**3/4 inch reduced pressure zone backflow preventer**

**Who needs it and why**
- Contractors on irrigation, fire and process lines, who must keep fouled water from running back into the supply. It is not for drinking water plumbing.
- The product has two independent check valves in line. A relief valve drains the zone between them to air when the supply fails or a check leaks.

**Volume**
- 20,000 a year.

**Fit**
- Male 3/4-14 NPT at both ends, on one level axis. Only the pipes hold it, so 2.2 kg at most.
- Room: 190 mm long, 100 mm wide, 155 mm tall, everything included.
- The existing air gap drain fitting clamps under the vent with two opposed screws, across 32 mm, 32 mm below the pipe axis.

**Duty**
- 12 bar lines; 24 bar shell test; either check holds 18 bar from behind.
- Water from 1 to 70 °C, outdoors, idle for months.

**Performance, to ASSE 1013**
- Loss at 114 L/min: 1.4 bar at most.
- The relief valve starts to open while the zone is still at least 0.14 bar below the supply.
- The first check holds back at least 0.2 bar more than that opening point, so that normal use does not make the vent spit.
- The second check holds back at least 0.07 bar.
- The vent passes 19 L/min with no more than 0.1 bar in the zone.

**Testing and service**
- Once a year a tester reads supply, zone and outlet pressure through 1/4 inch SAE flare hoses, using a flat screwdriver. The test points stay clean in between.
- Both checks and the relief valve come out with the valve in the pipe, using hand tools. A check cannot be put back in the wrong place or the wrong way round.

**Maker**
- A valve maker with its own foundry. The foundry sets one core per casting, and assembly is by hand at a bench.

## Design

**What the line does to the valve**

Three pressures set the loads. At 24 bar the cover, on a 54 mm bore, is pushed up with 2.4 × 2290 = 5.5 kN. At 18 bar from behind, a check that seals on a 22.5 mm circle carries 1.8 × 398 = 716 N, and its whole module, in a 34 mm bore, is pushed upstream with 1.8 × 908 = 1.63 kN. The relief valve works at the other end of the scale, on tenths of a bar, after months of standing still. Friction matters most there.

**Three valves in one short body**

Both checks lie along the pipe, with one upright chamber between them for the relief valve. Everything comes out through the chamber's top.

Upright checks under covers of their own would be easier to reach, but they turn the water four times. At 114 L/min in a 19 mm bore it runs at 6.7 m/s, a velocity head of 0.22 bar. At about one head per sharp turn that adds 0.9 bar, against 1.4 bar allowed in all.

A relief valve hung under the pipe also loses. It is 89 mm tall from dome to vent. Below a 21 mm barrel, and with test cocks reaching 76 mm above the axis, the height becomes 186 mm against 155.

The chamber is 45 mm across, just enough to lift out a 32 mm long module. Both 34 mm check bores are cut in line from the inlet, so the inlet pipe end is a separate screwed adapter; a cast-on end with a 19 mm bore would shut the tool out.

**A relief valve that line pressure cannot hold shut**

Supply pressure above a diaphragm pushes a stem down onto the vent seat. Zone pressure and a spring push it up. The vent seat has air beneath it, so 12 bar on its 15 mm crest would hold the stem down with 212 N, far more than a sensitive spring can lift. A 15 mm piston on top of the stem, running in the cover with air above it, cancels this.

The diaphragm works at a mean of 39.5 mm. Less the piston, that leaves 1225 − 177 = 1048 mm². The spring, of 1.8 mm wire, has a rate of 2.2 N/mm and is compressed 16.5 mm with the vent shut: 36 N.

A large piston with an O-ring could replace the diaphragm, but ring friction grows with circumference. If the 15 mm ring sticks with 20 N, a 40 mm ring would stick with 53 N and the 36 N spring could not open the vent by itself. So the large seal rolls, and only the small one slides, with a light squeeze of about 11%.

The stroke is 5 mm. It opens a 4.7 mm gap round the lip, or 221 mm², more than the 147 mm² left in the seat's bore beside the guide pin. Two vent windows of 213 mm² in all follow. The pin runs in a bridge between them, whose ends are the lugs for the air gap fitting.

**Two checks and the loss they take**

Each check is a silicone disc in a sliding holder, lifting 6 mm from a 22 mm seat. The first spring gives 22 N shut, 22/398 = 0.55 bar; the second 4.4 N, 0.11 bar. At full lift they reach about 30 and 8.5 N, together 0.97 bar of the permitted loss. The first spring is of 1.2 mm wire, as 1.3 mm would reach 33 N; much softer springs need more coils, and the longer module would not pass the chamber. To save loss elsewhere, the body widens to 35.6 and 36 mm round the holders, and a funnel leads to the outlet.

**Keeping the checks home and the right way round**

A sleeve slides down between the modules, and its ramps press both into their bores. Its wings pass the 1.63 kN to the chamber wall. The first seat has a 28 mm nose that the adapter accepts; the second has a 35 mm rim that enters neither 34 mm bore. If they are misplaced, one module or the other should stand in the sleeve's way. A groove behind the second seat's rim takes a screwdriver to prise that module out; the first is drawn out by its cage, whose end stands 3.5 mm into the chamber.

**Reading three pressures**

Supply water reaches the cover through notches in the adapter, a ring gallery and a 3 mm drilled hole, all inside the castings, with no outside tube to knock off. One cock on the cover reads it, one on a side boss reads the zone, and one stands over the outlet. A side cock lying flat would reach 69 mm from the axis; with the 35 mm ear opposite, that is 104 mm against 100. So it stands upright. The cocks are quarter-turn ball valves with slotted stems and flare nipples under push-on caps.

**Materials and processes**

Body, adapter, cover and cock bodies are sand cast in phosphor bronze, then machined. The body parts through both axes and takes one core. This asks for 1 to 2° of draft, 1.5 mm of stock and rounded corners. The chamber's wall, 2.5 mm just above the diaphragm's ledge, sees 2.4 × 27/2.5 = 26 MPa at shell test; we allow 40.

Check seats, cages, holders and disc retainers are moulded acetal, which slides well in water. The sleeve is PPS with 40% glass, for stiffness. Stem, piston, guide pin and the cocks' tops, balls and stems are turned from C360 brass; the vent seat is 316 stainless, since its lip must stay smooth. The diaphragm is EPDM moulded on polyester fabric, clamped between stamped stainless plates. Discs are cut from silicone sheet, springs are stainless, and dust caps are moulded HDPE.

Bought parts are two 5/16-18 × 3/4 bolts, the O-rings, thread tape and two drive pins for the data plate.

**Building it at a bench**

1. Screw in the adapter and push the vent seat into the chamber floor.
2. Lay each disc in its holder and weld its retainer on. Stack holder, spring and cage on the seat, press and twist.
3. Lower the modules, push them into their bores, then add the sleeve and the relief spring.
4. Build stem, diaphragm and piston, hang them in the cover, lower all this as one and tighten two bolts. Pin on the data plate.
5. Screw in the cocks, press in the vent plug, test, and push on the caps.

**Check against the brief**

- Room: met, 171 × 90 × 138 mm against 190 × 100 × 155. The height includes the guide pin, which stands 4.5 mm below the lugs when the vent is shut.
- Mass: about 1.8 kg, an estimate; first samples to be weighed.
- Pipe ends: met. They are 17 mm long, but only about 15 mm can be cut as thread, because the tool needs a run-out; 3/4 NPT needs 13.9.
- Air gap fitting: met, with screw seats in lugs 32 mm across, 32 mm below the pipe axis.
- Shell test: 26 MPa by calculation; to be tested.
- 18 bar from behind: to be tested. The disc holder sees about 19 MPa under its spring groove against 22 allowed, and the groove's corner perhaps 35 MPa in compression. The sleeve's wings need the same test.
- Water at 70 °C: to be tested, mainly for creep in the acetal. By then it has also lost about a third of its strength: if the holder's 22 MPa is a cold limit, it falls to about 15, under the 19 at 18 bar, and the holder needs a thicker plate or another plastic.
- Outdoors, idle for months: not shown. C360 brass can lose its zinc in warm, still water, so the stem, piston, guide pin, bleed screw and the cocks' brass parts need a resistant brass, or proof in such water.
- Loss at 114 L/min: not shown. The estimate is 1.39 bar, too close to the limit to trust, so this is the first thing to measure. The first spring rises by 7.6 N over its lift; of 1.3 mm wire it would rise by 10.6 N, which adds 3/39.8 = 0.08 bar and breaks the limit. The estimate includes 0.02 bar for the funnel's 26 mm mouth, where the velocity head is 0.064 bar against 0.048 in a 28 mm one. But the second cage's hub and arms end right at this mouth, and between them the head is about 0.16 bar against 0.11, so the narrower mouth may cost up to 0.05 bar and take the loss over the limit. Before release that hub and its arms must be made slimmer or end short of the mouth.
- Relief opening: (36 − 0.8 − 7)/1048 = 0.27 bar with about 0.8 N of moving weight and 7 N of ring friction. A ring that sticks with 20 N brings it to 0.145 bar, and still 0.14 bar if the spring is 0.5 N light. A spring 1 mm shorter, with 34 N, would leave 0.13 bar with such a ring, just short. To be tested after long standing.
- First check's margin: not shown. With both springs at their nominal loads it is 0.28 bar, and 0.21 bar with friction and weight left out, against 0.2. But if the first lip seals at its 23 mm outer edge, 22/41.5 − 36/104.8 leaves 0.19 bar; this must be measured, and the lip narrowed if it falls short. Spring tolerance could use up the margin too, so both springs are accepted by load, after being pressed solid once: the relief spring at 35.5 to 36.5 N with the vent shut, the first check's at 22 N or more when shut. At worst, if the lip seals on its 22.5 mm mean circle, that leaves 22/39.8 − 36.5/104.8 = 0.20 bar. These limits are narrow, and the spring maker has still to say whether they can be held. The load decides, not the free length: if the relief spring's rate is 2.25 N/mm rather than 2.2, 56 mm gives 37 N, and it must be wound about 0.5 mm shorter. The first spring's upper limit must wait for the measured loss, as each newton adds 0.025 bar, more than the estimate has in hand.
- Second check: met, 4.4/39.8 = 0.11 bar against 0.07.
- Vent flow: about 0.097 bar estimated, with almost nothing in hand; to be tested.
- Test points: met, with three flare nipples, screwdriver slots and caps.
- Service: access met, with two bolts, one cover and a notch to lift it.
- Misplaced checks: to be tested. With the modules both swapped and turned round, only the cored wall at the outlet stops the first seat's nose. The funnel's mouth is 26 mm there, for a stop of (28 − 26)/2 = 1 mm; a 28 mm mouth would leave about 0.1 mm, and a sand core varies by more.
- One core per casting and bench assembly: met.
- 20,000 a year: not shown. At six castings a valve that is 120,000, and the hours at foundry and bench have still to be worked out.

design.py (build123d, millimetres) builds the pieces and their assembly, and ends with product, the parts list, where each made piece names the folder of its shop programs. Its other words: bodies: what moves as one, the first standing still; joins: how the copies of a body hold; joints: a tree, each at 0 in the pose drawn; holds_by: the pair that keeps a setting, or hand, or load; loose: taken away before the rest moves; stops: copies that meet at the end of a range; springs: their two ends; order: each copy with the way it comes from, and how far; show: about six seconds of the product at work; stands: false if it is held, hung or bolted down; mounted: what a wall, door or bench holds; slings: cloth or cord fast to two bodies; yearly: how many are made in a year; spec: the ratings, loads, sizes and flows of such a product. Part 1 of 2:

FILE: design.py
"""Reduced pressure zone backflow preventer, 3/4 inch. Water runs toward +x; it is drawn dry: checks shut, vent open."""
import functools
import math

from build123d import *


STOCK, DRAFT = 1.5, 1.5  # of castings
MOULD_DRAFT, MOULD_R = 0.6, 0.4  # of mouldings: draft, and radius of inside corners

# Standard faces
NPT_D, NPT_TIP, NPT_TAPER, NPT_PITCH, PIPE_BORE = 26.7, 26, 11.2, 1.814, 19  # 3/4-14 NPT, 1 in 16
PORT_D, PORT_TIP, PORT_TAPER, PORT_PITCH = 10.1, 10, 2.4, 0.941  # 1/8-27 NPT, 1 in 16, at its mean diameter when hand tight
PORT_DRILL, PORT_TAP, PORT_DEPTH, SIDE_DEPTH = 8.8, 8, 11, 15  # for the 1/8-27 NPT taper tap
FLARE_D, FLARE_PITCH, FLARE_L, FLARE_TIP = 11, 1.27, 12.7, 5.6  # 1/4 SAE flare, 7/16-20 UNF
BOLT_D, BOLT_PITCH, BOLT_L, BOLT_AF, BOLT_HEAD, BOLT_HOLE = 7.94, 1.411, 19, 12.7, 5, 8.5  # 5/16-18 UNC x 3/4

# Body outside, from the crossing of pipe axis and chamber axis
HALF, INLET_FACE = 85.5, -63.5
INLET_R, INLET_STEP, BARREL_R, BARREL_END = 22.5, -46.5, 21.3, 55
NECK_X, NECK_R, NECK_TOP = 29, 23.3, 22
HEX_AF, HEX_END, HEX_BEVEL_Z, COLLAR_R, COLLAR_END = 33, 64.5, -16, 15.2, 68.5
FLANGE_R, FLANGE_LOW, FLANGE_TOP = 30, 26, 36
BOLT_R, BOLT_ANGLE, EAR_R = 33.5, 55, 8
BOSS_R, BOSS_TOP, SIDE_LOW = 9, 34, 12
COVER_COCK, SIDE_COCK, OUTLET_COCK = (-15.5, 0), (12.5, -42.5), (57.5, 0)
GABLE_X, GABLE_Y, GABLE_LOW = 15, 27, -16
VENT_R, VENT_LOW, LUG_W, LUG_Y, LUG_LOW, DIMPLE_Z = 12.5, -32, 8, 16, -36, -32
PAD_X, PAD_Z, PAD_ANGLE, PAD_Y, PAD_T, PAD_LEG, PAD_END, WEB_Y = -45.5, 30, 20, 19.5, 5, -59.5, -33, 11
ARROW_TAIL, ARROW_HEAD, ARROW_TIP = 31, 44, 51

# Body inside
BORE, BORE_END = 34, 51
MIDDLE_D, MIDDLE_FROM, MIDDLE_TO, MOUTH_L = 35.6, -36.5, 22, 1.7  # the bore is relieved between the checks, with a 25 degree lead-in to each
ADAPTER_D, ADAPTER_PITCH, ADAPTER_SEAL, ADAPTER_SEAL_L = 36, 1.5, 36.8, 3.2
GALLERY_D, GALLERY_X, GALLERY_W = 38, -54, 5.5
BYPASS_D, BYPASS_FROM, BYPASS_TO, BYPASS_RAMP = 36, 33, 46, 4  # cored room for the flow round the second check's holder
OUTLET_FUNNEL, OUTLET_ROOM, OUTLET_ROOM_END, OUTLET_HOLE = 26, 25, 61, 6  # the funnel's mouth bars the first seat's nose
SPIGOT_D, LEDGE, LEDGE_R, CHAMBER_D, FLOOR = 54, 25, 1, 45, -12
POCKET_D, POCKET_Z, VENT_D = 24.5, -20, 20
SUMP_D, SUMP_Z = 28, -16  # lets the water pass the relief stem's cup and spring
BRIDGE_TOP, BRIDGE_W, BRIDGE_HUB, WINDOW_R, GUIDE_D, GUIDE_MOUTH = -30, 3, 8, 2.5, 4.2, 7  # the vent's two windows leave 213 mm2 open
PRY_AT, PRY_D, PRY_DEPTH = (6.5, 36.5), 16, 1.5  # notch in the flange, to lever the cover off
ZONE_W, ZONE_H, ZONE_Z = 11, 7.5, 18.5  # cored way from the chamber to the side cock
SENSE_D, SENSE_END, SENSE_ANGLE, SENSE_L = 3, (-51.5, 0, 19), 23, 28  # drilled way from the gallery to the cover

# Inlet adapter, from the body's inlet face
OCTAGON_AF, OCTAGON_T, OCTAGON_CORNER = 44.5, 4.8, 47
ADAPTER_END = -HALF - INLET_FACE
ADAPTER_NECK, ADAPTER_THREAD_END, NOSE_D, NOSE_BORE, NOSE_CONE, NOTCH_W = 33.6, 10.4, 33, 29.5, 9, 6.35
NOSE_END = -BORE_END - INLET_FACE

# Cover, from the flange's top
COVER_T, COVER_BOSS_R, COVER_BOSS_TOP, DOME_TOP, DOME_FLAT = 6, 10.2, 19, 21.5, 6
SPOT_DEPTH, BOLT_SPOT, BLEED_SPOT, CROSS_HOLE = 0.5, 16, 11, 2.5
SPIGOT_ID, SPIGOT_END, COVER_GROOVE_D, COVER_GROOVE_Z = 44, -9.4, 50.6, -4
CHANNEL_D, CHANNEL_TOP, CROSS_Z = 49.8, -5, -6.3  # a step on the spigot: the diaphragm's bead grips its end
CYLINDER_D, CYLINDER_TOP, PLUG_HOLE = 15, 14, 3.5
BLEED_AT, BLEED_D, BLEED_PITCH, BLEED_L, BLEED_HEAD, BLEED_HEAD_T, BLEED_SLOT, BLEED_SEAL = (8, 17), 4, 0.7, 6, 9.2, 2.5, 1.2, 7.8
PLUG_NECK, PLUG_NECK_L, PLUG_HEAD, PLUG_HEAD_T = 5, 2.2, 7.5, 1.3
PLUG_PRESS, PLUG_L, PLUG_BORE, PLUG_DEPTH, PLUG_CROSS = 0.06, 5, 1.6, 6.8, 1.2

# O-ring glands
GROOVE_W, BIG_GROOVE_W, FACE_GLAND, LEAD_IN = 2, 2.65, 1.2, 0.25

# Check module as fitted, along the flow from the seat's upstream face
MODULE_L, MODULE_D, LIFT = 32, 33.8, 6
SEAT_FLANGE, SEAT_GLAND_D, SEAT_STEP, SEAT_SPIGOT, SEAT_END, SEAT_LIP, SEAT_BORE, SEAT_MOUTH = 5, 30.6, 7.4, 27, 10.9, 11.3, 22, 25.6
SEAT_RIM_T, PRY_GROOVE_D, PRY_GROOVE_W = 1.5, 30.4, 2  # a screwdriver behind the rim prises the second check out
KEY_NOSE_D, KEY_NOSE_L = 28, 2  # the first seat's nose enters the adapter; placed any other way it bars the retainer
KEY_RIM_D = 35  # the second seat's rim enters neither bore
LOCK_Z, LOCK_W, LOCK_D, LOCK_PLAY, LOCK_ANGLE, LOCK_TWIST = 9.4, 6, 30.4, 0.15, 67, 45
LOCK_POCKET = 0.5  # out of the valve the spring seats the lugs this deep: press and twist to open
CAGE_ID, LEG_W, SPIDER_T, HUB_D = 27.3, 4, 2.5, 10
DISC_BITE, DISC_GRIP, CHECK_DISC_D, CHECK_DISC_HOLE, CHECK_DISC_T = 0.3, 0.2, 24.4, 8, 2
HOLDER_D, HOLDER_T, HOLDER_STEM, HOLDER_GUIDE, HOLDER_BORE = 26.4, 4.2, 6, 4.3, 3  # the plate bears 720 N at 18 bar of backpressure
NEST_ID, NEST_D, NEST_DEPTH = 12.4, 21.6, 0.7  # a groove in the holder's back takes either spring
GATE_FLAT = 13  # from the holder's axis: it keeps the gate's stub off the cage's legs
BUTTON_D, BUTTON_T, BUTTON_FLAT = 17, 2.6, 11
SOCKET_D, SOCKET_L, WELD_L, WELD_STOCK = 5, 2.7, 1.3, 0.4  # ultrasonic shear joint: this much of the button's plug is oversize, and melts
DISC_FACE = SEAT_LIP - DISC_BITE
HOLDER_BACK = DISC_FACE + CHECK_DISC_T + HOLDER_T
HOLDER_PARTING, HOLDER_END = HOLDER_BACK - 3.5, HOLDER_BACK + LIFT + HOLDER_GUIDE
NEST_Z = HOLDER_BACK - NEST_DEPTH
CHECK_SPRING_L = MODULE_L - SPIDER_T - NEST_Z
MODULE_X = (-BORE_END, BORE_END - MODULE_L)
RETAINER_D, RETAINER_WALL, RETAINER_HOLE, SLEEVE_D, RAMP_D, RAMP_ANGLE = 44.8, 3, 26, 33, 30.6, 30
WING_SPAN = 43.2  # flats on the wings' ends keep the gate's stub 0.9 off the chamber's wall
RETAINER_L, WING_Z = 2 * MODULE_X[1], -FLOOR - RETAINER_WALL / 2  # it presses each module together by LOCK_POCKET, so nothing is loose

# Springs: wire, outside, active coils, free length
FIRST_SPRING = (1.2, 20.5, 2, 30.5)  # 22 N shut: opens at 8.1 psi
SECOND_SPRING = (0.9, 15, 3, 19.5)  # 4.4 N shut: opens at 1.6 psi
RELIEF_SPRING = (1.8, 23.5, 4, 56)  # 36 N with the vent shut: opens at 4 psi against the greased piston ring's 7 N, and at 2.2 psi if that sticks with 20 N

# Relief valve, heights from the pipe axis with the vent open
STROKE, RELIEF_LIP, LIP_R = 5, -17.7, 0.4
RELIEF_BORE = CYLINDER_D - 2 * LIP_R  # the round lip's crest has the piston's diameter, so line pressure cancels
RELIEF_FLANGE_D, RELIEF_FLANGE_T, RELIEF_SEAT_END, RELIEF_GROOVE_D, RELIEF_GROOVE_Z = 23.5, 1.5, -25.5, 17.6, -24
RELIEF_DISC_D, RELIEF_DISC_HOLE, RELIEF_DISC_T, CUP_D, STEM_D, TOMMY_D, TOMMY_Z = 17, 6.5, 3, 19, 10, 3, 18
STEM_THREAD, STEM_PITCH, STEM_TOP, PIN_THREAD, PIN_PITCH, PIN_THREAD_L, THREAD_RELIEF = 6, 1, 39.5, 5, 0.8, 7, 1.5
PIN_D, PIN_POINT, PIN_POINT_L, PIN_AF, PIN_HEX_T, PIN_END, PIN_TAP, PIN_DRILL = 3.8, 1.2, 2.5, 11.112, 1.5, -35.5, 8.5, 11
PLATE_Z, PLATE_D, PLATE_T, PLATE_HOLE, STEM_COLLAR = 26, 34, 1.52, 8.2, 8
WEB_T, FABRIC_T, ROLL_LOW = 0.8, 0.3, 23
RIM_D, RIM_BORE, RIM_T, RIM_BEAD, BEAD_D, BEAD_T = 53.6, 49.4, 2, 3.7, 14, 1.5  # the rim and the middle bead are squeezed by a fifth
PISTON_AF, PISTON_TOP, PISTON_GROOVE_Z, PISTON_RECESS, PISTON_TAP, PISTON_DRILL = 17.462, 47, 43.5, 11.7, 11, 13
PISTON_GROOVE_D = 12.35  # a light squeeze of 11%, for a ring that slides
RELIEF_FACE = RELIEF_LIP - DISC_BITE + STROKE
CUP_FLOOR = RELIEF_FACE + RELIEF_DISC_T
PISTON_Z = PLATE_Z + 2 * PLATE_T + FACE_GLAND
COLLAR_TOP = PISTON_Z + FACE_GLAND  # the piston is tightened on this shoulder
RELIEF_SPRING_Z = POCKET_Z + RELIEF_FLANGE_T  # the stem's cup lands here before the lip can cut the disc

# Test cock, from the ball's centre
COCK_TOP, COCK_LOW, COCK_D, COCK_WAIST, COCK_FOOT, COCK_GAP, TAPE_L = 11, -9, 20.4, 18.6, 16, 3.3, 3.1
COCK_FACE, COCK_BOSS_D, COCK_STEM_D, COCK_STEM_END, SLOT_W, SLOT_DEPTH = 12.5, 12.4, 7, 12.2, 2, 1.4
TOP_AF, TOP_T = 17.462, 4
COCK_END, COCK_BORE, CAVITY_D, TOP_THREAD, TOP_PITCH, TOP_LOW = -18.5, 5, 14, 15, 1, 5.5
TOP_RELIEF, TOP_NECK, TOP_SEAL = 1.5, 13.6, 15.2
BALL_D, BALL_L, BALL_SLOT_W, BALL_SLOT_Y, BALL_PRESS = 12, 10.6, 2, 3.7, 0.04
BALL_SEAT_D, BALL_SEAT_ID, BALL_SEAT_FACE, BALL_SEAT_BACK = 10, 5.5, 4.5, 6.8
SHOULDER_D, SHOULDER_Y, SHOULDER_T, TANG_D, TANG_W, TANG_Y, COCK_GROOVE_D, COCK_GROOVE_Y = 8.6, 7.3, 1, 5, 1.9, 3.9, 4.6, 8
CAP_D, CAP_L, CAP_FLANGE, CAP_FLANGE_T, CAP_DOME = 12.6, 12.4, 16, 1.6, 1.1  # 12.6 for a wall that fills
CAP_BORE = 11  # at the mouth; further in the skirt stretches 0.2 over the nipple, whose thread bites in

# Data plate
LABEL_L, LABEL_W, LABEL_T, LABEL_CORNER, LABEL_PINS, LABEL_HOLE, DRIVE_PIN_D, DRIVE_PIN_L = 24, 40, 0.46, 2, 32, 2.3, 2, 4

AXIS_Z = -LUG_LOW
UP = (Align.CENTER, Align.CENTER, Align.MIN)
DOWN = (Align.CENTER, Align.CENTER, Align.MAX)
PAD = Pos(PAD_X, 0, PAD_Z) * Rot(0, -PAD_ANGLE, 0)
SENSE = Pos(SENSE_END) * Rot(0, 90 - SENSE_ANGLE, 0)
BOLTS = [(side * BOLT_R * math.cos(math.radians(BOLT_ANGLE)), side * BOLT_R * math.sin(math.radians(BOLT_ANGLE))) for side in (-1, 1)]


def tan(angle):
    return math.tan(math.radians(angle))


def section(*points):
    """Half the section of a round piece about z, from (diameter, z) points."""
    with BuildSketch(Plane.XZ) as half:
        Polygon(*[(d / 2, z) for d, z in points], align=None)
    return half.sketch


def blended(outline, radius):
    """A half section with its inside corners rounded."""
    face, around = outline.face(), [Vector(0.05, 0, 0).rotate(Axis.Y, turn) for turn in range(10, 360, 30)]
    with BuildSketch() as rounded:
        add(Plane.XZ.to_local_coords(face))
        fillet([v for v in rounded.vertices() if sum(face.is_inside(Vector(v.X, 0, v.Y) + step) for step in around) > 7], radius)
    return Plane.XZ * rounded.sketch


def drilled(d, depth):
    """The room that a 118 degree drill leaves below z = 0."""
    return revolve(section((0, 0), (d, 0), (d, -depth), (0, -depth - d / 2 / tan(59))), Axis.Z, mode=Mode.PRIVATE)


def flats(across, sides=6):
    """A long prism of spanner flats about z, with a corner toward +x."""
    with BuildPart() as prism:
        with BuildSketch():
            RegularPolygon(across / 2, sides, major_radius=False)
        extrude(amount=60, both=True)
    return prism.part


def groove(root, outside, z, width):
    """The points of a groove in an outside face, from z upward."""
    return (outside, z), (root, z), (root, z + width), (outside, z + width)


def pipe_thread(end, way):
    """The points of a 3/4 NPT male end, from its tip toward its shoulder."""
    return (NPT_TIP - 3, end), (NPT_TIP + 0.1, end + way * 1.6), (NPT_D, end + way * NPT_TAPER)


def pad_z(x):
    return PAD_Z + (x - PAD_X) * tan(PAD_ANGLE)


def flange_outline():
    with BuildSketch() as outline:
        Circle(FLANGE_R)
        with Locations(BOLTS):
            Circle(EAR_R)
        lean = math.degrees(math.acos((FLANGE_R - EAR_R) / BOLT_R))
        for x, y in BOLTS:  # straight flanks from the ring to each ear
            a, b = [Vector(x, y).normalized().rotate(Axis.Z, turn) for turn in (-lean, lean)]
            Polygon((0, 0), a * FLANGE_R, Vector(x, y) + a * EAR_R, Vector(x, y) + b * EAR_R, b * FLANGE_R, align=None)
    return outline.sketch


def body_neck():
    """The middle of the body: round below the axis, upright above it."""
    with BuildPart() as neck:
        with BuildSketch() as plan:
            Polygon((-NECK_X, 0), (1 - NECK_X, -NECK_R), (NECK_X - 1, -NECK_R), (NECK_X, 0), (NECK_X - 1, NECK_R), (1 - NECK_X, NECK_R), align=None)
            fillet([v for v in plan.vertices() if v.Y], 2.5)
            fillet([v for v in plan.vertices() if abs(v.Y) < 1], 100)
        extrude(amount=NECK_TOP)
        fillet(neck.edges().group_by(Axis.Z)[-1], 1.5)
        revolve(split(plan.sketch, Plane.XZ, mode=Mode.PRIVATE), Axis.X, 180)
    return neck.part


def body_pad():
    """The sloping table for the data plate, on its leg."""
    drop = PAD_T / math.cos(math.radians(PAD_ANGLE))
    with BuildPart() as pad:
        with BuildSketch(Plane.XZ) as side:
            Polygon((PAD_LEG, 5), (PAD_LEG, pad_z(PAD_LEG)), (PAD_END, pad_z(PAD_END)), (PAD_END, pad_z(PAD_END) - drop),
                    (PAD_LEG + PAD_T, pad_z(PAD_LEG + PAD_T) - drop), (PAD_LEG + PAD_T, 5), align=None)
            fillet(side.vertices().filter_by_position(Axis.Y, 15, PAD_Z - 2), 4)
            fillet(side.vertices().group_by(Axis.X)[-1], 2.2)
        extrude(amount=PAD_Y, both=True, taper=1.1)
        fillet([e for e in pad.edges() if abs(e.center().Y) > PAD_Y - 0.1], 1.5)
    return pad.part


def body_web():
    """The rib under the table, which carries the sensing passage."""
    start, end = PAD_LEG + 2, 2 - NECK_X
    with BuildPart() as web:
        with BuildSketch(Plane.XZ):
            Polygon((start, 10), (start, pad_z(start) - 1), (end, pad_z(end) - 1), (end, 10), align=None)
        extrude(amount=WEB_Y, both=True, taper=DRAFT)
        fillet([e for e in web.edges() if abs(e.center().Y) > WEB_Y - 0.1 and e.center().Z > PAD_Z - 1], 2)
    return web.part


def body_gable():
    """The shallow ridges on both sides, which wall the chamber."""
    side = [(-GABLE_X, 0.5 - NECK_R), (0, -GABLE_Y), (GABLE_X, 0.5 - NECK_R), (GABLE_X + 1, 0)]
    with BuildPart() as gable:
        with BuildSketch(Plane.XY.offset(GABLE_LOW)):
            Polygon(*side, *[(-x, -y) for x, y in side], align=None)
        extrude(amount=FLANGE_TOP - GABLE_LOW)
        fillet([e for e in gable.edges() if e.center().Z < NECK_TOP and abs(e.center().Y) > 1], 1.5)
    return gable.part


def body_lugs():
    """The two lugs for an air gap fitting, joined under the vent as a bridge."""
    with BuildPart() as lugs:
        with BuildSketch(Plane.XZ), Locations((0, LUG_LOW + 10)):
            RectangleRounded(LUG_W + 0.8, 20, 3)
        extrude(amount=LUG_Y, both=True, taper=DRAFT)
        fillet([e for e in lugs.edges() if abs(e.center().Y) > LUG_Y - 0.1], 1.5)
    return lugs.part


def body_flange():
    with BuildPart() as flange:
        with BuildSketch(Plane.YZ):  # both faces lean from the parting
            Polygon((-40, FLANGE_LOW + 0.3), (0, FLANGE_LOW - 0.5), (40, FLANGE_LOW + 0.3), (40, FLANGE_TOP + STOCK), (0, FLANGE_TOP + STOCK + 0.8), (-40, FLANGE_TOP + STOCK), align=None)
        extrude(amount=40, both=True)
        extrude(flange_outline(), 2 * FLANGE_TOP, mode=Mode.INTERSECT)
        fillet([e for e in flange.edges() if e.center().Z < FLANGE_LOW + 1 and abs(e.center().Y) > 1], 1)
        revolve(section((0, NECK_TOP - 2), (2 * FLANGE_R - 1, NECK_TOP - 0.5),
                        (2 * FLANGE_R - 1, FLANGE_LOW + 2), (0, FLANGE_LOW + 2)), Axis.Z)
    return flange.part


def body_side_boss():
    x, y = SIDE_COCK
    with BuildPart() as boss:
        with BuildSketch():
            with Locations(SIDE_COCK):
                Circle(BOSS_R)
            Polygon((x - BOSS_R, y), (x + BOSS_R, y), (x + BOSS_R + 0.7, -15), (x - BOSS_R - 0.7, -15), align=None)
        extrude(amount=2 * BOSS_TOP)
        split(bisect_by=Plane((x, y, BOSS_TOP)).rotated((DRAFT, 0, 0)), keep=Keep.BOTTOM)
        split(bisect_by=Plane((x, y, SIDE_LOW)).rotated((-DRAFT, 0, 0)))
        fillet([e for e in boss.edges() if e.bounding_box().size.Z < 5], 2)
    return boss.part


def body_hexagon():
    with BuildPart() as hexagon:
        with BuildSketch(Plane.YZ.offset(BARREL_END - 3)):
            RegularPolygon(HEX_AF / 2, 6, major_radius=False, rotation=30)
        extrude(amount=HEX_END - BARREL_END + 3)
        split(bisect_by=Plane((HEX_END, 0, HEX_BEVEL_Z)).rotated((0, -45, 0)))  # its lowest corner slopes up to the collar
        fillet([e for e in hexagon.edges() if e.center().X > BARREL_END], 1.5)
    return hexagon.part

@functools.cache
def body_blank():
    """The outside of the body as cast; it parts at y = 0."""
    with BuildPart() as body:
        with BuildSketch() as barrels:
            Polygon((INLET_FACE - STOCK - 0.8, 0), (INLET_FACE - STOCK, INLET_R), (INLET_STEP, INLET_R), (INLET_STEP + 3, BARREL_R),
                    (BARREL_END - 0.5, BARREL_R), (BARREL_END + 0.5, 0), align=None)
            fillet(barrels.vertices().filter_by_position(Axis.X, INLET_STEP, 0), 6)
            fillet([v for v in barrels.vertices() if v.X > 0 and v.Y > 1], 2)
        revolve(axis=Axis.X)
        add(body_web())
        fillet([e for e in body.edges(Select.NEW) if abs(e.center().Y) > WEB_Y - 0.1], 4)
        add(body_pad())
        fillet(body.edges(Select.NEW), 2)
        add(body_neck())
        fillet([e for e in body.edges(Select.NEW) if e.center().X > 0], 1.5)
        with BuildSketch(Plane.XZ) as vent:
            Polygon((0, 0), (VENT_R + 4.5, 0), (VENT_R + 4.5, POCKET_Z + 1), (VENT_R, POCKET_Z - 5), (VENT_R, VENT_LOW + 0.4), (0, VENT_LOW - 0.2), align=None)
            fillet([v for v in vent.vertices() if v.Y < POCKET_Z and v.X > 1], 2)
        revolve(axis=Axis.Z)
        fillet(body.edges(Select.NEW), 2)
        add(body_gable())
        fillet(body.edges(Select.NEW), 2)
        add(body_lugs())
        fillet(body.edges(Select.NEW), 1.5)
        add(body_side_boss())
        fillet(body.edges(Select.NEW), 1.2)
        add(body_flange())
        add(body_hexagon())
        fillet(body.edges(Select.NEW), 1)
        with Locations(OUTLET_COCK):
            add(revolve(section((0, 0), (2 * BOSS_R, 0), (2 * BOSS_R, BOSS_TOP + STOCK), (0, BOSS_TOP + STOCK + 0.6)), Axis.Z, mode=Mode.PRIVATE))
        fillet(body.edges(Select.NEW), 1)
        with BuildSketch():
            Polygon((HEX_END - 2, 0), (HEX_END - 2, COLLAR_R), (HALF + STOCK, COLLAR_R), (HALF + STOCK + 0.5, 0), align=None)
        revolve(axis=Axis.X)
        with BuildSketch(Plane.XZ.offset(BARREL_R - 1)):  # flow arrow
            Polygon((ARROW_TAIL, -2.2), (ARROW_HEAD, -2.2), (ARROW_HEAD, -4.5), (ARROW_TIP + 1, 0), (ARROW_HEAD, 4.5), (ARROW_HEAD, 2.2), (ARROW_TAIL, 2.2), align=None)
        extrude(amount=1.7, taper=15)
        with Locations(*[(0, side * (LUG_Y + 2), DIMPLE_Z) for side in (-1, 1)]):  # seats for the air gap fitting's screws
            Sphere(2.8, mode=Mode.SUBTRACT)
    return body.part


@functools.cache
def body_core():
    """The rooms that the sand core leaves, with its three prints"""
    rough, outlet, chamber, spigot, vent = BORE / 2 - STOCK, PIPE_BORE / 2 - STOCK, CHAMBER_D / 2 - STOCK, SPIGOT_D / 2 - STOCK, VENT_D / 2 - STOCK
    with BuildPart() as core:
        with BuildSketch() as waterway:
            Polygon((INLET_FACE - 22, 0), (INLET_FACE - 21, rough), (BYPASS_FROM - BYPASS_RAMP, rough), (BYPASS_FROM, BYPASS_D / 2), (BYPASS_TO, BYPASS_D / 2),
                    (BYPASS_TO + BYPASS_RAMP, OUTLET_FUNNEL / 2), (OUTLET_ROOM_END, OUTLET_ROOM / 2), (COLLAR_END - 2, outlet), (HALF + 18, outlet), (HALF + 18.5, 0), align=None)
            fillet(waterway.vertices().filter_by_position(Axis.X, BYPASS_FROM, HALF), 4)
        revolve(axis=Axis.X)
        with BuildSketch(Plane.XZ) as upright:
            Polygon((0, VENT_LOW + 4), (vent - 1, VENT_LOW + 4.5), (vent, FLOOR + STOCK - 0.7), (chamber, FLOOR + STOCK), (chamber, LEDGE + STOCK),
                    (spigot, LEDGE + STOCK + 0.5), (spigot, FLANGE_TOP + 22), (0, FLANGE_TOP + 23), align=None)
            fillet([upright.vertices().sort_by_distance(corner)[0] for corner in ((vent, VENT_LOW), (chamber, FLOOR), (spigot, LEDGE))], 2.5)
        revolve(axis=Axis.Z)
        with BuildSketch(Plane.XZ.offset(10)), Locations((SIDE_COCK[0], ZONE_Z)):
            SlotOverall(ZONE_W, ZONE_H)
        extrude(amount=-SIDE_COCK[1] - 10 + PORT_DRILL / 2, taper=1.1)
    return core.part


def vent_windows():
    with BuildSketch() as windows:
        Circle(VENT_D / 2)
        Rectangle(BRIDGE_W, VENT_D + 1, mode=Mode.SUBTRACT)
        Circle(BRIDGE_HUB / 2, mode=Mode.SUBTRACT)
        fillet([v for v in windows.vertices() if abs(v.X) < BRIDGE_W], WINDOW_R)
    return windows.sketch


MIDDLE = [(BORE, MIDDLE_FROM - MOUTH_L), (MIDDLE_D, MIDDLE_FROM), (MIDDLE_D, MIDDLE_TO), (BORE, MIDDLE_TO + MOUTH_L)]


def make_body():
    with BuildPart() as body:
        add(body_blank())
        add(body_core(), mode=Mode.SUBTRACT)
        # Inlet face, adapter seat and thread, gallery, and the bore of both checks
        seal_end, along_pipe = INLET_FACE + ADAPTER_SEAL_L, Rot(0, 90, 0)
        revolve(along_pipe * section((0, -HALF), (60, -HALF), (60, INLET_FACE), (ADAPTER_SEAL + 1, INLET_FACE), (ADAPTER_SEAL, INLET_FACE + 0.5),
                                     (ADAPTER_SEAL, seal_end), (ADAPTER_D, seal_end), (ADAPTER_D, GALLERY_X), (GALLERY_D, GALLERY_X),
                                     (GALLERY_D, GALLERY_X + GALLERY_W), (BORE, GALLERY_X + GALLERY_W), *MIDDLE, (BORE, BORE_END), (0, BORE_END)), Axis.X, mode=Mode.SUBTRACT)
        # Outlet thread and bore
        revolve(along_pipe * section((0, OUTLET_ROOM_END), (PIPE_BORE, OUTLET_ROOM_END), (PIPE_BORE, HALF - 1), (PIPE_BORE + 2, HALF), *pipe_thread(HALF, -1),
                                     (NPT_D, COLLAR_END), (40, COLLAR_END), (40, HALF + 5), (0, HALF + 5)), Axis.X, mode=Mode.SUBTRACT)
        # Flange, spigot bore, ledge, chamber, relief seat pocket, vent and guide hole
        revolve(section((0, LUG_LOW - 1), (GUIDE_D, LUG_LOW - 1), (GUIDE_D, BRIDGE_TOP - (GUIDE_MOUTH - GUIDE_D) / 2), (GUIDE_MOUTH, BRIDGE_TOP), (VENT_D, BRIDGE_TOP),
                        (VENT_D, POCKET_Z - 0.5), (VENT_D + 1, POCKET_Z), (POCKET_D, POCKET_Z), (POCKET_D, SUMP_Z), (SUMP_D, SUMP_Z), (SUMP_D, FLOOR), (CHAMBER_D, FLOOR),
                        (CHAMBER_D, LEDGE), (SPIGOT_D, LEDGE), (SPIGOT_D, FLANGE_TOP - 0.8), (SPIGOT_D + 1.6, FLANGE_TOP), (90, FLANGE_TOP), (90, FLANGE_TOP + 5), (0, FLANGE_TOP + 5)), Axis.Z, mode=Mode.SUBTRACT)
        fillet([e for e in body.edges().filter_by(GeomType.CIRCLE) if (e.arc_center - (0, 0, LEDGE)).length < 0.01 and e.radius < SPIGOT_D / 2 - 1], LEDGE_R)
        extrude(Pos(0, 0, BRIDGE_TOP) * vent_windows(), LUG_LOW - BRIDGE_TOP - 1, dir=(0, 0, 1), mode=Mode.SUBTRACT)
        with Locations((*PRY_AT, FLANGE_TOP)):
            Cylinder(PRY_D / 2, 2 * PRY_DEPTH, mode=Mode.SUBTRACT)
        with Locations(*[(x, y, FLANGE_TOP) for x, y in BOLTS]):
            Cylinder(BOLT_D / 2, 14, align=DOWN, mode=Mode.SUBTRACT)
        with Locations((*OUTLET_COCK, BOSS_TOP)):
            Cylinder(BOSS_R + 1, 5, align=UP, mode=Mode.SUBTRACT)
            add(drilled(PORT_DRILL, PORT_DEPTH), mode=Mode.SUBTRACT)
            Cylinder(OUTLET_HOLE / 2, BOSS_TOP, align=DOWN, mode=Mode.SUBTRACT)
        with Locations((*SIDE_COCK, BOSS_TOP)):
            add(drilled(PORT_DRILL, SIDE_DEPTH), mode=Mode.SUBTRACT)
        with Locations((*OUTLET_COCK, BOSS_TOP), (*SIDE_COCK, BOSS_TOP)):
            Cylinder(PORT_D / 2, 2 * PORT_TAP, mode=Mode.SUBTRACT)
        with Locations(SENSE * Pos(0, 0, SENSE_L)):
            add(drilled(SENSE_D, SENSE_L), mode=Mode.SUBTRACT)
        with Locations(*[PAD * Pos(0, side * LABEL_PINS / 2) for side in (-1, 1)]):
            Cylinder(DRIVE_PIN_D / 2, 2 * PAD_T + 0.2, mode=Mode.SUBTRACT)
    return body.part


def make_inlet_adapter():
    with BuildPart() as adapter:
        revolve(section((PIPE_BORE, -3), (PIPE_BORE, ADAPTER_END + 1), (PIPE_BORE + 2, ADAPTER_END), *pipe_thread(ADAPTER_END, 1), (NPT_D, -OCTAGON_T),
                        (OCTAGON_CORNER - 2, -OCTAGON_T), (OCTAGON_CORNER, 1 - OCTAGON_T), (OCTAGON_CORNER, -1), (OCTAGON_CORNER - 2, 0),
                        (ADAPTER_NECK, 0), (ADAPTER_NECK, BIG_GROOVE_W), (ADAPTER_D - 1.4, BIG_GROOVE_W), (ADAPTER_D, BIG_GROOVE_W + 0.7),
                        (ADAPTER_D, ADAPTER_THREAD_END - 1.5), (NOSE_D, ADAPTER_THREAD_END), (NOSE_D, NOSE_END), (NOSE_BORE, NOSE_END), (NOSE_BORE, NOSE_CONE)), Axis.Z)
        add(flats(OCTAGON_AF, 8), mode=Mode.INTERSECT)
        with Locations((0, 0, ADAPTER_THREAD_END)):  # notches that feed the sensing passage
            Box(ADAPTER_D, NOTCH_W, 5, align=UP, mode=Mode.SUBTRACT)
    return adapter.part


@functools.cache
def cover_top():
    """The cover above the flange, as cast."""
    with BuildPart() as cover:
        extrude(flange_outline(), COVER_T + SPOT_DEPTH, taper=DRAFT)
        fillet(cover.edges().group_by(Axis.Z)[-1], 1.2)
        with BuildSketch(Plane.XY.offset(COVER_T + SPOT_DEPTH)):
            SlotCenterPoint((COVER_COCK[0] / 2, 0), (0, 0), 2 * COVER_BOSS_R)
        extrude(amount=COVER_BOSS_TOP - COVER_T - SPOT_DEPTH, taper=DRAFT)
        fillet(cover.edges(Select.LAST).group_by(Axis.Z)[0], 2)
        fillet(cover.edges().group_by(Axis.Z)[-1], 1)
        with BuildSketch(Plane.XZ):
            with BuildLine():
                TangentArc((DOME_FLAT / 2, DOME_TOP), (COVER_BOSS_R - 1.5, COVER_BOSS_TOP), tangent=(1, -0.15))
                Polyline((COVER_BOSS_R - 1.5, COVER_BOSS_TOP), (0, COVER_BOSS_TOP), (0, DOME_TOP), (DOME_FLAT / 2, DOME_TOP))
            make_face()
        revolve(axis=Axis.Z)
    return cover.part


def make_cover():
    outside = SPIGOT_D - 0.15
    with BuildPart() as cover:
        add(cover_top())
        revolve(section((SPIGOT_ID, 0), (SPIGOT_ID, SPIGOT_END + 0.5), (SPIGOT_ID + 1, SPIGOT_END), (CHANNEL_D - 0.6, SPIGOT_END), (CHANNEL_D, SPIGOT_END + 0.3), (CHANNEL_D, CHANNEL_TOP),
                        (outside - 0.6, CHANNEL_TOP), (outside, CHANNEL_TOP + 0.3), *groove(COVER_GROOVE_D, outside, COVER_GROOVE_Z, BIG_GROOVE_W), (outside, 0)), Axis.Z)
        revolve(section((0, 0), (CYLINDER_D + 1, 0), (CYLINDER_D, 1.2), (CYLINDER_D, CYLINDER_TOP), (PLUG_HOLE, CYLINDER_TOP), (PLUG_HOLE, DOME_TOP), (0, DOME_TOP)), Axis.Z, mode=Mode.SUBTRACT)
        with Locations((0, 0, CROSS_Z)):  # from the channel to the room over the diaphragm
            Cylinder(CROSS_HOLE / 2, SPIGOT_D, rotation=(0, 90, 0), mode=Mode.SUBTRACT)
        with Locations(*[(x, y, COVER_T + SPOT_DEPTH) for x, y in BOLTS]):
            CounterBoreHole(BOLT_HOLE / 2, BOLT_SPOT / 2, SPOT_DEPTH, COVER_T + SPOT_DEPTH)
        with Locations((*COVER_COCK, COVER_BOSS_TOP)):
            Cylinder(PORT_D / 2, 2 * PORT_TAP, mode=Mode.SUBTRACT)
            Cylinder(PORT_DRILL / 2, COVER_BOSS_TOP, align=DOWN, mode=Mode.SUBTRACT)
        with Locations((*BLEED_AT, COVER_T)):
            CounterBoreHole(BLEED_D / 2, BLEED_SEAL / 2, FACE_GLAND, COVER_T)
            Cylinder(BLEED_SPOT / 2, BLEED_HEAD_T, align=UP, mode=Mode.SUBTRACT)
    return cover.part


def make_vent_plug():  # its shank is knurled and pressed in
    shank, top = PLUG_HOLE + PLUG_PRESS, PLUG_NECK_L + PLUG_HEAD_T
    with BuildPart() as plug:
        revolve(section((0, -PLUG_L), (shank - 0.4, -PLUG_L), (shank, 0.5 - PLUG_L), (shank, 0), (PLUG_NECK, 0), (PLUG_NECK, PLUG_NECK_L),
                        (PLUG_HEAD, PLUG_NECK_L), (PLUG_HEAD, top - 0.3), (PLUG_HEAD - 0.6, top), (0, top)), Axis.Z)
        with Locations(Pos(0, 0, -PLUG_L) * Rot(180, 0, 0)):
            add(drilled(PLUG_BORE, PLUG_DEPTH), mode=Mode.SUBTRACT)
        with Locations((0, 0, PLUG_NECK_L / 2)):
            Cylinder(PLUG_CROSS / 2, PLUG_HEAD, rotation=(90, 0, 0), mode=Mode.SUBTRACT)
    return plug.part


def make_bleed_screw():
    with BuildPart() as screw:
        revolve(section((0, -BLEED_L), (BLEED_D - 1, -BLEED_L), (BLEED_D, 0.5 - BLEED_L), (BLEED_D, 0), (BLEED_HEAD, 0),
                        (BLEED_HEAD, BLEED_HEAD_T - 0.4), (BLEED_HEAD - 0.8, BLEED_HEAD_T), (0, BLEED_HEAD_T)), Axis.Z)
        with Locations((0, 0, BLEED_HEAD_T)):
            Box(BLEED_HEAD, BLEED_SLOT, BLEED_SLOT, align=DOWN, mode=Mode.SUBTRACT)
    return screw.part


SEAT_INSIDE = [(SEAT_BORE, SEAT_LIP), (SEAT_BORE + 0.2, SEAT_END - 1), (SEAT_BORE + 1, SEAT_STEP + 0.5), (SEAT_MOUTH - 0.6, SEAT_FLANGE - 0.5), (SEAT_MOUTH, 0)]
SEAT_NOSE = [(SEAT_MOUTH + 0.1, -KEY_NOSE_L), (KEY_NOSE_D - 0.1, -KEY_NOSE_L), (KEY_NOSE_D, 0)]


def check_seat(rim, nose=()):
    land = SEAT_RIM_T + PRY_GROOVE_W
    with BuildPart() as seat:
        revolve(blended(section(*SEAT_INSIDE, *nose, (rim - 0.8, 0), (rim, 0.4), (rim, SEAT_RIM_T), (PRY_GROOVE_D, SEAT_RIM_T + 0.1), (PRY_GROOVE_D, land - 0.1), (MODULE_D, land),
                                (MODULE_D, SEAT_FLANGE), (SEAT_GLAND_D, SEAT_FLANGE), (SEAT_GLAND_D, SEAT_STEP), (SEAT_SPIGOT, SEAT_STEP), (SEAT_SPIGOT, SEAT_END),
                                (SEAT_BORE + 2.4, SEAT_END), (SEAT_BORE + 1, SEAT_LIP)), MOULD_R), Axis.Z)
        with BuildSketch(Plane.XY.offset(LOCK_Z)):  # two lugs of the twist lock
            Circle(LOCK_D / 2)
            Circle(SEAT_SPIGOT / 2 - 1, mode=Mode.SUBTRACT)
            Rectangle(MODULE_D, LOCK_W, mode=Mode.INTERSECT)
        extrude(amount=SEAT_END - LOCK_Z)
    return seat.part


def make_check_seat():  # of the first check
    return check_seat(MODULE_D, SEAT_NOSE)


def make_second_check_seat():
    return check_seat(KEY_RIM_D)


CAGE_INSIDE = [(CAGE_ID, SEAT_STEP + LOCK_PLAY), (CAGE_ID - 0.45, MODULE_L - SPIDER_T - 1.5), (CAGE_ID - 3.5, MODULE_L - SPIDER_T), (HUB_D, MODULE_L - SPIDER_T),
               (HUB_D - 0.3, HOLDER_BACK + LIFT), (HOLDER_STEM + 0.35, HOLDER_BACK + LIFT), (HOLDER_STEM + 0.15, MODULE_L)]


def make_check_cage():
    with BuildPart() as cage:
        with BuildSketch(Plane.XY.offset(LOCK_Z)):  # four legs and arms, and the hub
            Rectangle(2 * MODULE_D, LEG_W)
            Rectangle(LEG_W, 2 * MODULE_D)
            Circle(HUB_D / 2 + 0.5)
        extrude(amount=MODULE_L - LOCK_Z, taper=MOULD_DRAFT)
        Cylinder(MODULE_D, LOCK_Z, align=UP)
        revolve(blended(section(*CAGE_INSIDE, (MODULE_D - 3, MODULE_L), (MODULE_D - 0.7, MODULE_L - 2), (MODULE_D - 0.1, SEAT_STEP + LOCK_PLAY)), MOULD_R), Axis.Z, mode=Mode.INTERSECT)
        with BuildSketch():  # gates for the seat's lugs
            Circle(LOCK_D / 2 + 0.2)
            Rectangle(MODULE_D, LOCK_W + 0.5, rotation=LOCK_ANGLE - LOCK_TWIST, mode=Mode.INTERSECT)
        extrude(amount=LOCK_Z, mode=Mode.SUBTRACT)
        with BuildSketch(Plane.XY.offset(LOCK_Z)):  # and their pockets
            Circle(LOCK_D / 2 + 0.2)
            Rectangle(MODULE_D, LOCK_W + 0.3, rotation=LOCK_ANGLE, mode=Mode.INTERSECT)
        extrude(amount=-LOCK_POCKET, mode=Mode.SUBTRACT)
    return cage.part


def make_disc_holder():
    floor = DISC_FACE + CHECK_DISC_T
    with BuildPart() as holder:
        revolve(blended(section((SOCKET_D, SEAT_LIP), (CHECK_DISC_HOLE, SEAT_LIP), (CHECK_DISC_HOLE, floor), (CHECK_DISC_D, floor), (CHECK_DISC_D, SEAT_LIP),
                        (HOLDER_D - 0.1, SEAT_LIP), (HOLDER_D, HOLDER_PARTING), (HOLDER_D - 0.1, HOLDER_BACK - 0.6), (HOLDER_D - 1.3, HOLDER_BACK),
                        (NEST_D + 0.4, HOLDER_BACK), (NEST_D, NEST_Z), (NEST_ID, NEST_Z), (NEST_ID - 0.4, HOLDER_BACK), (HOLDER_STEM, HOLDER_BACK),
                        (HOLDER_STEM - 0.2, HOLDER_END), (0, HOLDER_END), (0, HOLDER_END - 2), (HOLDER_BORE - 0.25, HOLDER_END - 2),
                        (HOLDER_BORE, SEAT_LIP + SOCKET_L), (SOCKET_D, SEAT_LIP + SOCKET_L)), MOULD_R), Axis.Z)
        split(bisect_by=Plane.YZ.offset(GATE_FLAT), keep=Keep.BOTTOM)
    return holder.part

def make_disc_retainer():
    end = SEAT_LIP + SOCKET_L - 0.5
    with BuildPart() as button:
        revolve(section((0, SEAT_LIP - BUTTON_T), (BUTTON_FLAT, SEAT_LIP - BUTTON_T), (BUTTON_D, SEAT_LIP - 1), (BUTTON_D, SEAT_LIP), (SOCKET_D + WELD_STOCK, SEAT_LIP),
                        (SOCKET_D + WELD_STOCK, SEAT_LIP + WELD_L), (SOCKET_D - 0.1, SEAT_LIP + WELD_L + 0.2), (SOCKET_D - 0.1, end),
                        (SOCKET_D / 2, end), (SOCKET_D / 2 - 0.1, SEAT_LIP), (0, SEAT_LIP)), Axis.Z)
    return button.part


def ring(outside, inside, height):
    """Discs, plates, tape, and coil springs drawn as plain tubes."""
    with BuildPart() as tube:
        with BuildSketch():
            Circle(outside / 2)
            Circle(inside / 2, mode=Mode.SUBTRACT)
        extrude(amount=height)
    return tube.part


def make_check_disc():
    return ring(CHECK_DISC_D, CHECK_DISC_HOLE - DISC_GRIP, CHECK_DISC_T)


def make_relief_disc():
    return ring(RELIEF_DISC_D, RELIEF_DISC_HOLE - DISC_GRIP, RELIEF_DISC_T)


def make_diaphragm_plate():
    return ring(PLATE_D, PLATE_HOLE, PLATE_T)


def coil(sizes, length):
    wire, outside = sizes[:2]
    return ring(outside, outside - 2 * wire, length)


def make_first_check_spring():
    return coil(FIRST_SPRING, CHECK_SPRING_L)


def make_second_check_spring():
    return coil(SECOND_SPRING, CHECK_SPRING_L)


def make_relief_spring():
    return coil(RELIEF_SPRING, PLATE_Z - RELIEF_SPRING_Z)


def make_thread_tape():  # only the turns that stand out of the boss
    return ring(PORT_D + 0.4, PORT_D, TAPE_L)


def retainer_hole():
    """One half of the way for the relief spring, along z."""
    return revolve(section((0, 0), (RETAINER_HOLE, 0), (RETAINER_HOLE + 2 * SLEEVE_D * tan(MOULD_DRAFT), SLEEVE_D), (0, SLEEVE_D)), Axis.Z, mode=Mode.PRIVATE)


def make_retainer():
    """A sleeve along the flow."""
    with BuildPart() as retainer:
        with BuildSketch() as profile:
            with GridLocations(2 * WING_Z, 0, 2, 1):
                Rectangle(RETAINER_WALL, WING_SPAN)
            Circle(SLEEVE_D / 2)
            fillet([v for v in profile.vertices() if abs(v.Y) < SLEEVE_D / 2], 1)
        extrude(amount=RETAINER_L / 2, taper=MOULD_DRAFT)
        Cone(SLEEVE_D / 2 - RETAINER_WALL, SLEEVE_D / 2 - RETAINER_WALL + 0.2, RETAINER_L / 2, align=UP, mode=Mode.SUBTRACT)
        revolve(section((0, 0), (RAMP_D + RETAINER_L / tan(RAMP_ANGLE), 0), (RAMP_D, RETAINER_L / 2), (0, RETAINER_L / 2)), Axis.Z, mode=Mode.INTERSECT)  # ramps that press the modules home
        mirror(about=Plane.XY)
        Cylinder(RETAINER_D / 2, RETAINER_D, rotation=(0, 90, 0), mode=Mode.INTERSECT)
        with Locations(Rot(0, 90, 0), Rot(0, -90, 0)):
            add(retainer_hole(), mode=Mode.SUBTRACT)
    return retainer.part


def make_relief_seat():
    outside = VENT_D - 0.1
    with BuildPart() as seat:
        revolve(section((RELIEF_BORE, RELIEF_SEAT_END), (outside - 1, RELIEF_SEAT_END), (outside, RELIEF_SEAT_END + 0.5),
                        *groove(RELIEF_GROOVE_D, outside, RELIEF_GROOVE_Z, GROOVE_W), (outside, POCKET_Z), (RELIEF_FLANGE_D, POCKET_Z),
                        (RELIEF_FLANGE_D, RELIEF_SPRING_Z), (CYLINDER_D + 2 * LIP_R, RELIEF_SPRING_Z), (CYLINDER_D + 2 * LIP_R, RELIEF_LIP - LIP_R), (RELIEF_BORE, RELIEF_LIP - LIP_R)), Axis.Z)
        with Locations((0, 0, RELIEF_LIP - LIP_R)):
            Torus(CYLINDER_D / 2, LIP_R)
    return seat.part


def make_relief_stem():
    with BuildPart() as stem:
        revolve(section((0, CUP_FLOOR), (RELIEF_DISC_D, CUP_FLOOR), (RELIEF_DISC_D, RELIEF_FACE), (CUP_D, RELIEF_FACE), (CUP_D, CUP_FLOOR + 2), (STEM_D, CUP_FLOOR + 5),
                        (STEM_D, PLATE_Z), (STEM_COLLAR, PLATE_Z), (STEM_COLLAR, COLLAR_TOP - LEAD_IN), (STEM_COLLAR - 2 * LEAD_IN, COLLAR_TOP),
                        *groove(STEM_THREAD - 1.3, STEM_THREAD, COLLAR_TOP, THREAD_RELIEF)[1:], (STEM_THREAD, STEM_TOP - 0.5), (STEM_THREAD - 1, STEM_TOP), (0, STEM_TOP)), Axis.Z)
        with Locations(Pos(0, 0, CUP_FLOOR) * Rot(180, 0, 0)):
            add(drilled(PIN_THREAD - PIN_PITCH, PIN_DRILL), mode=Mode.SUBTRACT)
            Cylinder(PIN_THREAD / 2, PIN_TAP, align=DOWN, mode=Mode.SUBTRACT)
        with Locations((0, 0, TOMMY_Z)):  # a bar through this hole holds the stem while it is screwed up
            Cylinder(TOMMY_D / 2, CUP_D, rotation=(90, 0, 0), mode=Mode.SUBTRACT)
    return stem.part


def make_guide_pin():
    face, top = RELIEF_FACE + DISC_BITE, CUP_FLOOR + PIN_THREAD_L
    with BuildPart() as guide:
        revolve(section((0, PIN_END), (PIN_POINT, PIN_END), (PIN_D, PIN_END + PIN_POINT_L), (PIN_D, face - 2 * PIN_HEX_T), (PIN_AF + 1, face - PIN_HEX_T), (PIN_AF + 1, face),
                        (RELIEF_DISC_HOLE, face), (RELIEF_DISC_HOLE, CUP_FLOOR), *groove(PIN_THREAD - 1.1, PIN_THREAD, CUP_FLOOR, THREAD_RELIEF)[1:],
                        (PIN_THREAD, top - 0.5), (PIN_THREAD - 1, top), (0, top)), Axis.Z)
        add(flats(PIN_AF), mode=Mode.INTERSECT)
    return guide.part


def make_piston():
    outside = CYLINDER_D - 0.1
    with BuildPart() as piston:
        revolve(section((0, COLLAR_TOP), (PISTON_RECESS, COLLAR_TOP), (PISTON_RECESS, PISTON_Z), (PISTON_AF + 3, PISTON_Z), (PISTON_AF + 3, FLANGE_TOP),
                        (outside, FLANGE_TOP), *groove(PISTON_GROOVE_D, outside, PISTON_GROOVE_Z, GROOVE_W), (outside, PISTON_TOP - 0.5), (outside - 1, PISTON_TOP), (0, PISTON_TOP)), Axis.Z)
        add(flats(PISTON_AF), mode=Mode.INTERSECT)
        with Locations(Pos(0, 0, PISTON_Z) * Rot(180, 0, 0)):
            add(drilled(STEM_THREAD - STEM_PITCH, PISTON_DRILL), mode=Mode.SUBTRACT)
            Cylinder(STEM_THREAD / 2, PISTON_TAP, align=DOWN, mode=Mode.SUBTRACT)
    return piston.part


def diaphragm_line(upturn=True):
    """Where the rubber lies on the fabric: flat between the plates, then a roll, then through the rim and up into its bead."""
    middle, rim = PLATE_Z + PLATE_T + FABRIC_T, LEDGE + (RIM_T + FABRIC_T) / 2
    inner, outer, edge = PLATE_D / 2 + 2 * FABRIC_T, CHAMBER_D / 2 - 2 * FABRIC_T, (RIM_BORE + RIM_D) / 4 - FABRIC_T / 2
    points = [(STEM_COLLAR / 2, middle), (inner, middle), (inner + 0.2, ROLL_LOW), (outer - 0.2, ROLL_LOW), (outer, rim), (edge - 0.1, rim), (edge, middle)]
    with BuildLine() as line:
        FilletPolyline(points[:6 + upturn], radius=(1, 1.8, 1.8, 1, 0.5)[:4 + upturn])
    return line.wire()


def ply(line, thickness, side):
    """The half section of a layer on one side of a line."""
    with BuildSketch(Plane.XZ) as layer:
        make_face(line.offset_2d(thickness, side=side).edges())
    return layer.sketch


def make_diaphragm_fabric():  # polyester, on the low pressure side
    with BuildPart() as fabric:
        revolve(ply(diaphragm_line(), FABRIC_T, Side.RIGHT), Axis.Z)
    return fabric.part


def make_diaphragm():
    web, inside = diaphragm_line(upturn=False), CHAMBER_D + LEDGE_R
    with BuildPart() as diaphragm:
        revolve(ply(web, WEB_T, Side.LEFT), Axis.Z)
        revolve(section((inside, LEDGE), (RIM_D, LEDGE), (RIM_D, LEDGE + RIM_BEAD), (RIM_BORE, LEDGE + RIM_BEAD), (RIM_BORE, LEDGE + RIM_T), (inside, LEDGE + RIM_T)), Axis.Z)
        with Locations((0, 0, (web @ 0).Y)):
            add(ring(BEAD_D, STEM_COLLAR, BEAD_T - FABRIC_T))
        add(make_diaphragm_fabric(), mode=Mode.SUBTRACT)
    return diaphragm.part


def cock_blank():
    """The cock's body as cast; it parts at y = 0."""
    with BuildPart() as cock:
        with BuildSketch(Plane.XZ) as side:
            Polygon(*[(d / 2, z) for d, z in [(0, COCK_TOP + STOCK + 0.4), (COCK_D, COCK_TOP + STOCK), (COCK_D, 4.8), (COCK_WAIST, 3.5), (COCK_WAIST, -4), (COCK_FOOT, -5.8), (COCK_FOOT, COCK_LOW + 1),
                    (PORT_D + 2 * STOCK, COCK_LOW - 0.3), (PORT_D + 2 * STOCK, COCK_END - STOCK), (0, COCK_END - STOCK - 0.3)]], align=None)
            fillet(side.vertices().filter_by_position(Axis.Y, COCK_LOW, 5), 1.2)
        revolve(axis=Axis.Z)
        with BuildSketch(Plane.XZ.offset(COCK_FACE + STOCK)):
            Circle(COCK_BOSS_D / 2 - 0.1)
        extrude(amount=-COCK_FACE, taper=-4)
        fillet(cock.edges(Select.NEW), 1)
    return cock.part


def make_cock_body():
    with BuildPart() as cock:
        add(cock_blank())
        revolve(section((0, COCK_END), (PORT_TIP - 1.6, COCK_END), (PORT_TIP, COCK_END + 0.8), (PORT_D, COCK_END + PORT_TAPER), (PORT_D, COCK_LOW),
                        (30, COCK_LOW), (30, COCK_END - 5), (0, COCK_END - 5)), Axis.Z, mode=Mode.SUBTRACT)
        revolve(section((0, COCK_END), (COCK_BORE, COCK_END), (COCK_BORE, -BALL_SEAT_BACK), (BALL_SEAT_D, -BALL_SEAT_BACK), (BALL_SEAT_D, -BALL_SEAT_FACE),
                        (CAVITY_D - 1.4, -BALL_SEAT_FACE), (CAVITY_D, 0.7 - BALL_SEAT_FACE), (CAVITY_D, TOP_LOW - 1), (TOP_THREAD, TOP_LOW - 1),
                        (TOP_THREAD, COCK_TOP - TOP_RELIEF), (TOP_SEAL, COCK_TOP - TOP_RELIEF), (TOP_SEAL, COCK_TOP - LEAD_IN), (TOP_SEAL + 2 * LEAD_IN, COCK_TOP),
                        (30, COCK_TOP), (30, COCK_TOP + 5), (0, COCK_TOP + 5)), Axis.Z, mode=Mode.SUBTRACT)
        revolve(Rot(90, 0, 0) * section((0, 0), (SHOULDER_D + 0.2, 0), (SHOULDER_D + 0.2, SHOULDER_Y), (COCK_STEM_D + 2 * LEAD_IN, SHOULDER_Y), (COCK_STEM_D, SHOULDER_Y + LEAD_IN),
                                        (COCK_STEM_D, COCK_FACE - 0.5), (COCK_STEM_D + 1, COCK_FACE), (16, COCK_FACE), (16, COCK_FACE + 5), (0, COCK_FACE + 5)), Axis.Y, mode=Mode.SUBTRACT)
    return cock.part


def make_cock_top():
    hex_top, root = COCK_TOP + TOP_T, FLARE_D - 1.7
    tip = hex_top + FLARE_L
    cone = tip - (root - FLARE_TIP) / 2
    with BuildPart() as top:
        revolve(section((COCK_BORE, BALL_SEAT_BACK), (BALL_SEAT_D, BALL_SEAT_BACK), (BALL_SEAT_D, TOP_LOW), (TOP_THREAD - 1.2, TOP_LOW), (TOP_THREAD, TOP_LOW + 0.6),
                        *groove(TOP_NECK, TOP_THREAD, COCK_TOP - TOP_RELIEF, TOP_RELIEF)[:3], (TOP_AF + 3, COCK_TOP), (TOP_AF + 3, hex_top - 0.9), (TOP_AF - 0.2, hex_top),
                        (FLARE_D, hex_top), (FLARE_D, cone - 1.6), (root, cone - 0.75), (root, cone), (FLARE_TIP, tip), (COCK_BORE, tip)), Axis.Z)
        add(flats(TOP_AF), mode=Mode.INTERSECT)
    return top.part


def make_ball():
    with BuildPart() as ball:
        Sphere(BALL_D / 2)
        Hole(COCK_BORE / 2)
        Box(BALL_D + 1, BALL_D + 1, BALL_L, mode=Mode.INTERSECT)
        with Locations((0, -BALL_SLOT_Y, 0)):
            Box(BALL_D, BALL_D, BALL_SLOT_W, align=(Align.CENTER, Align.MAX, Align.CENTER), mode=Mode.SUBTRACT)
    return ball.part
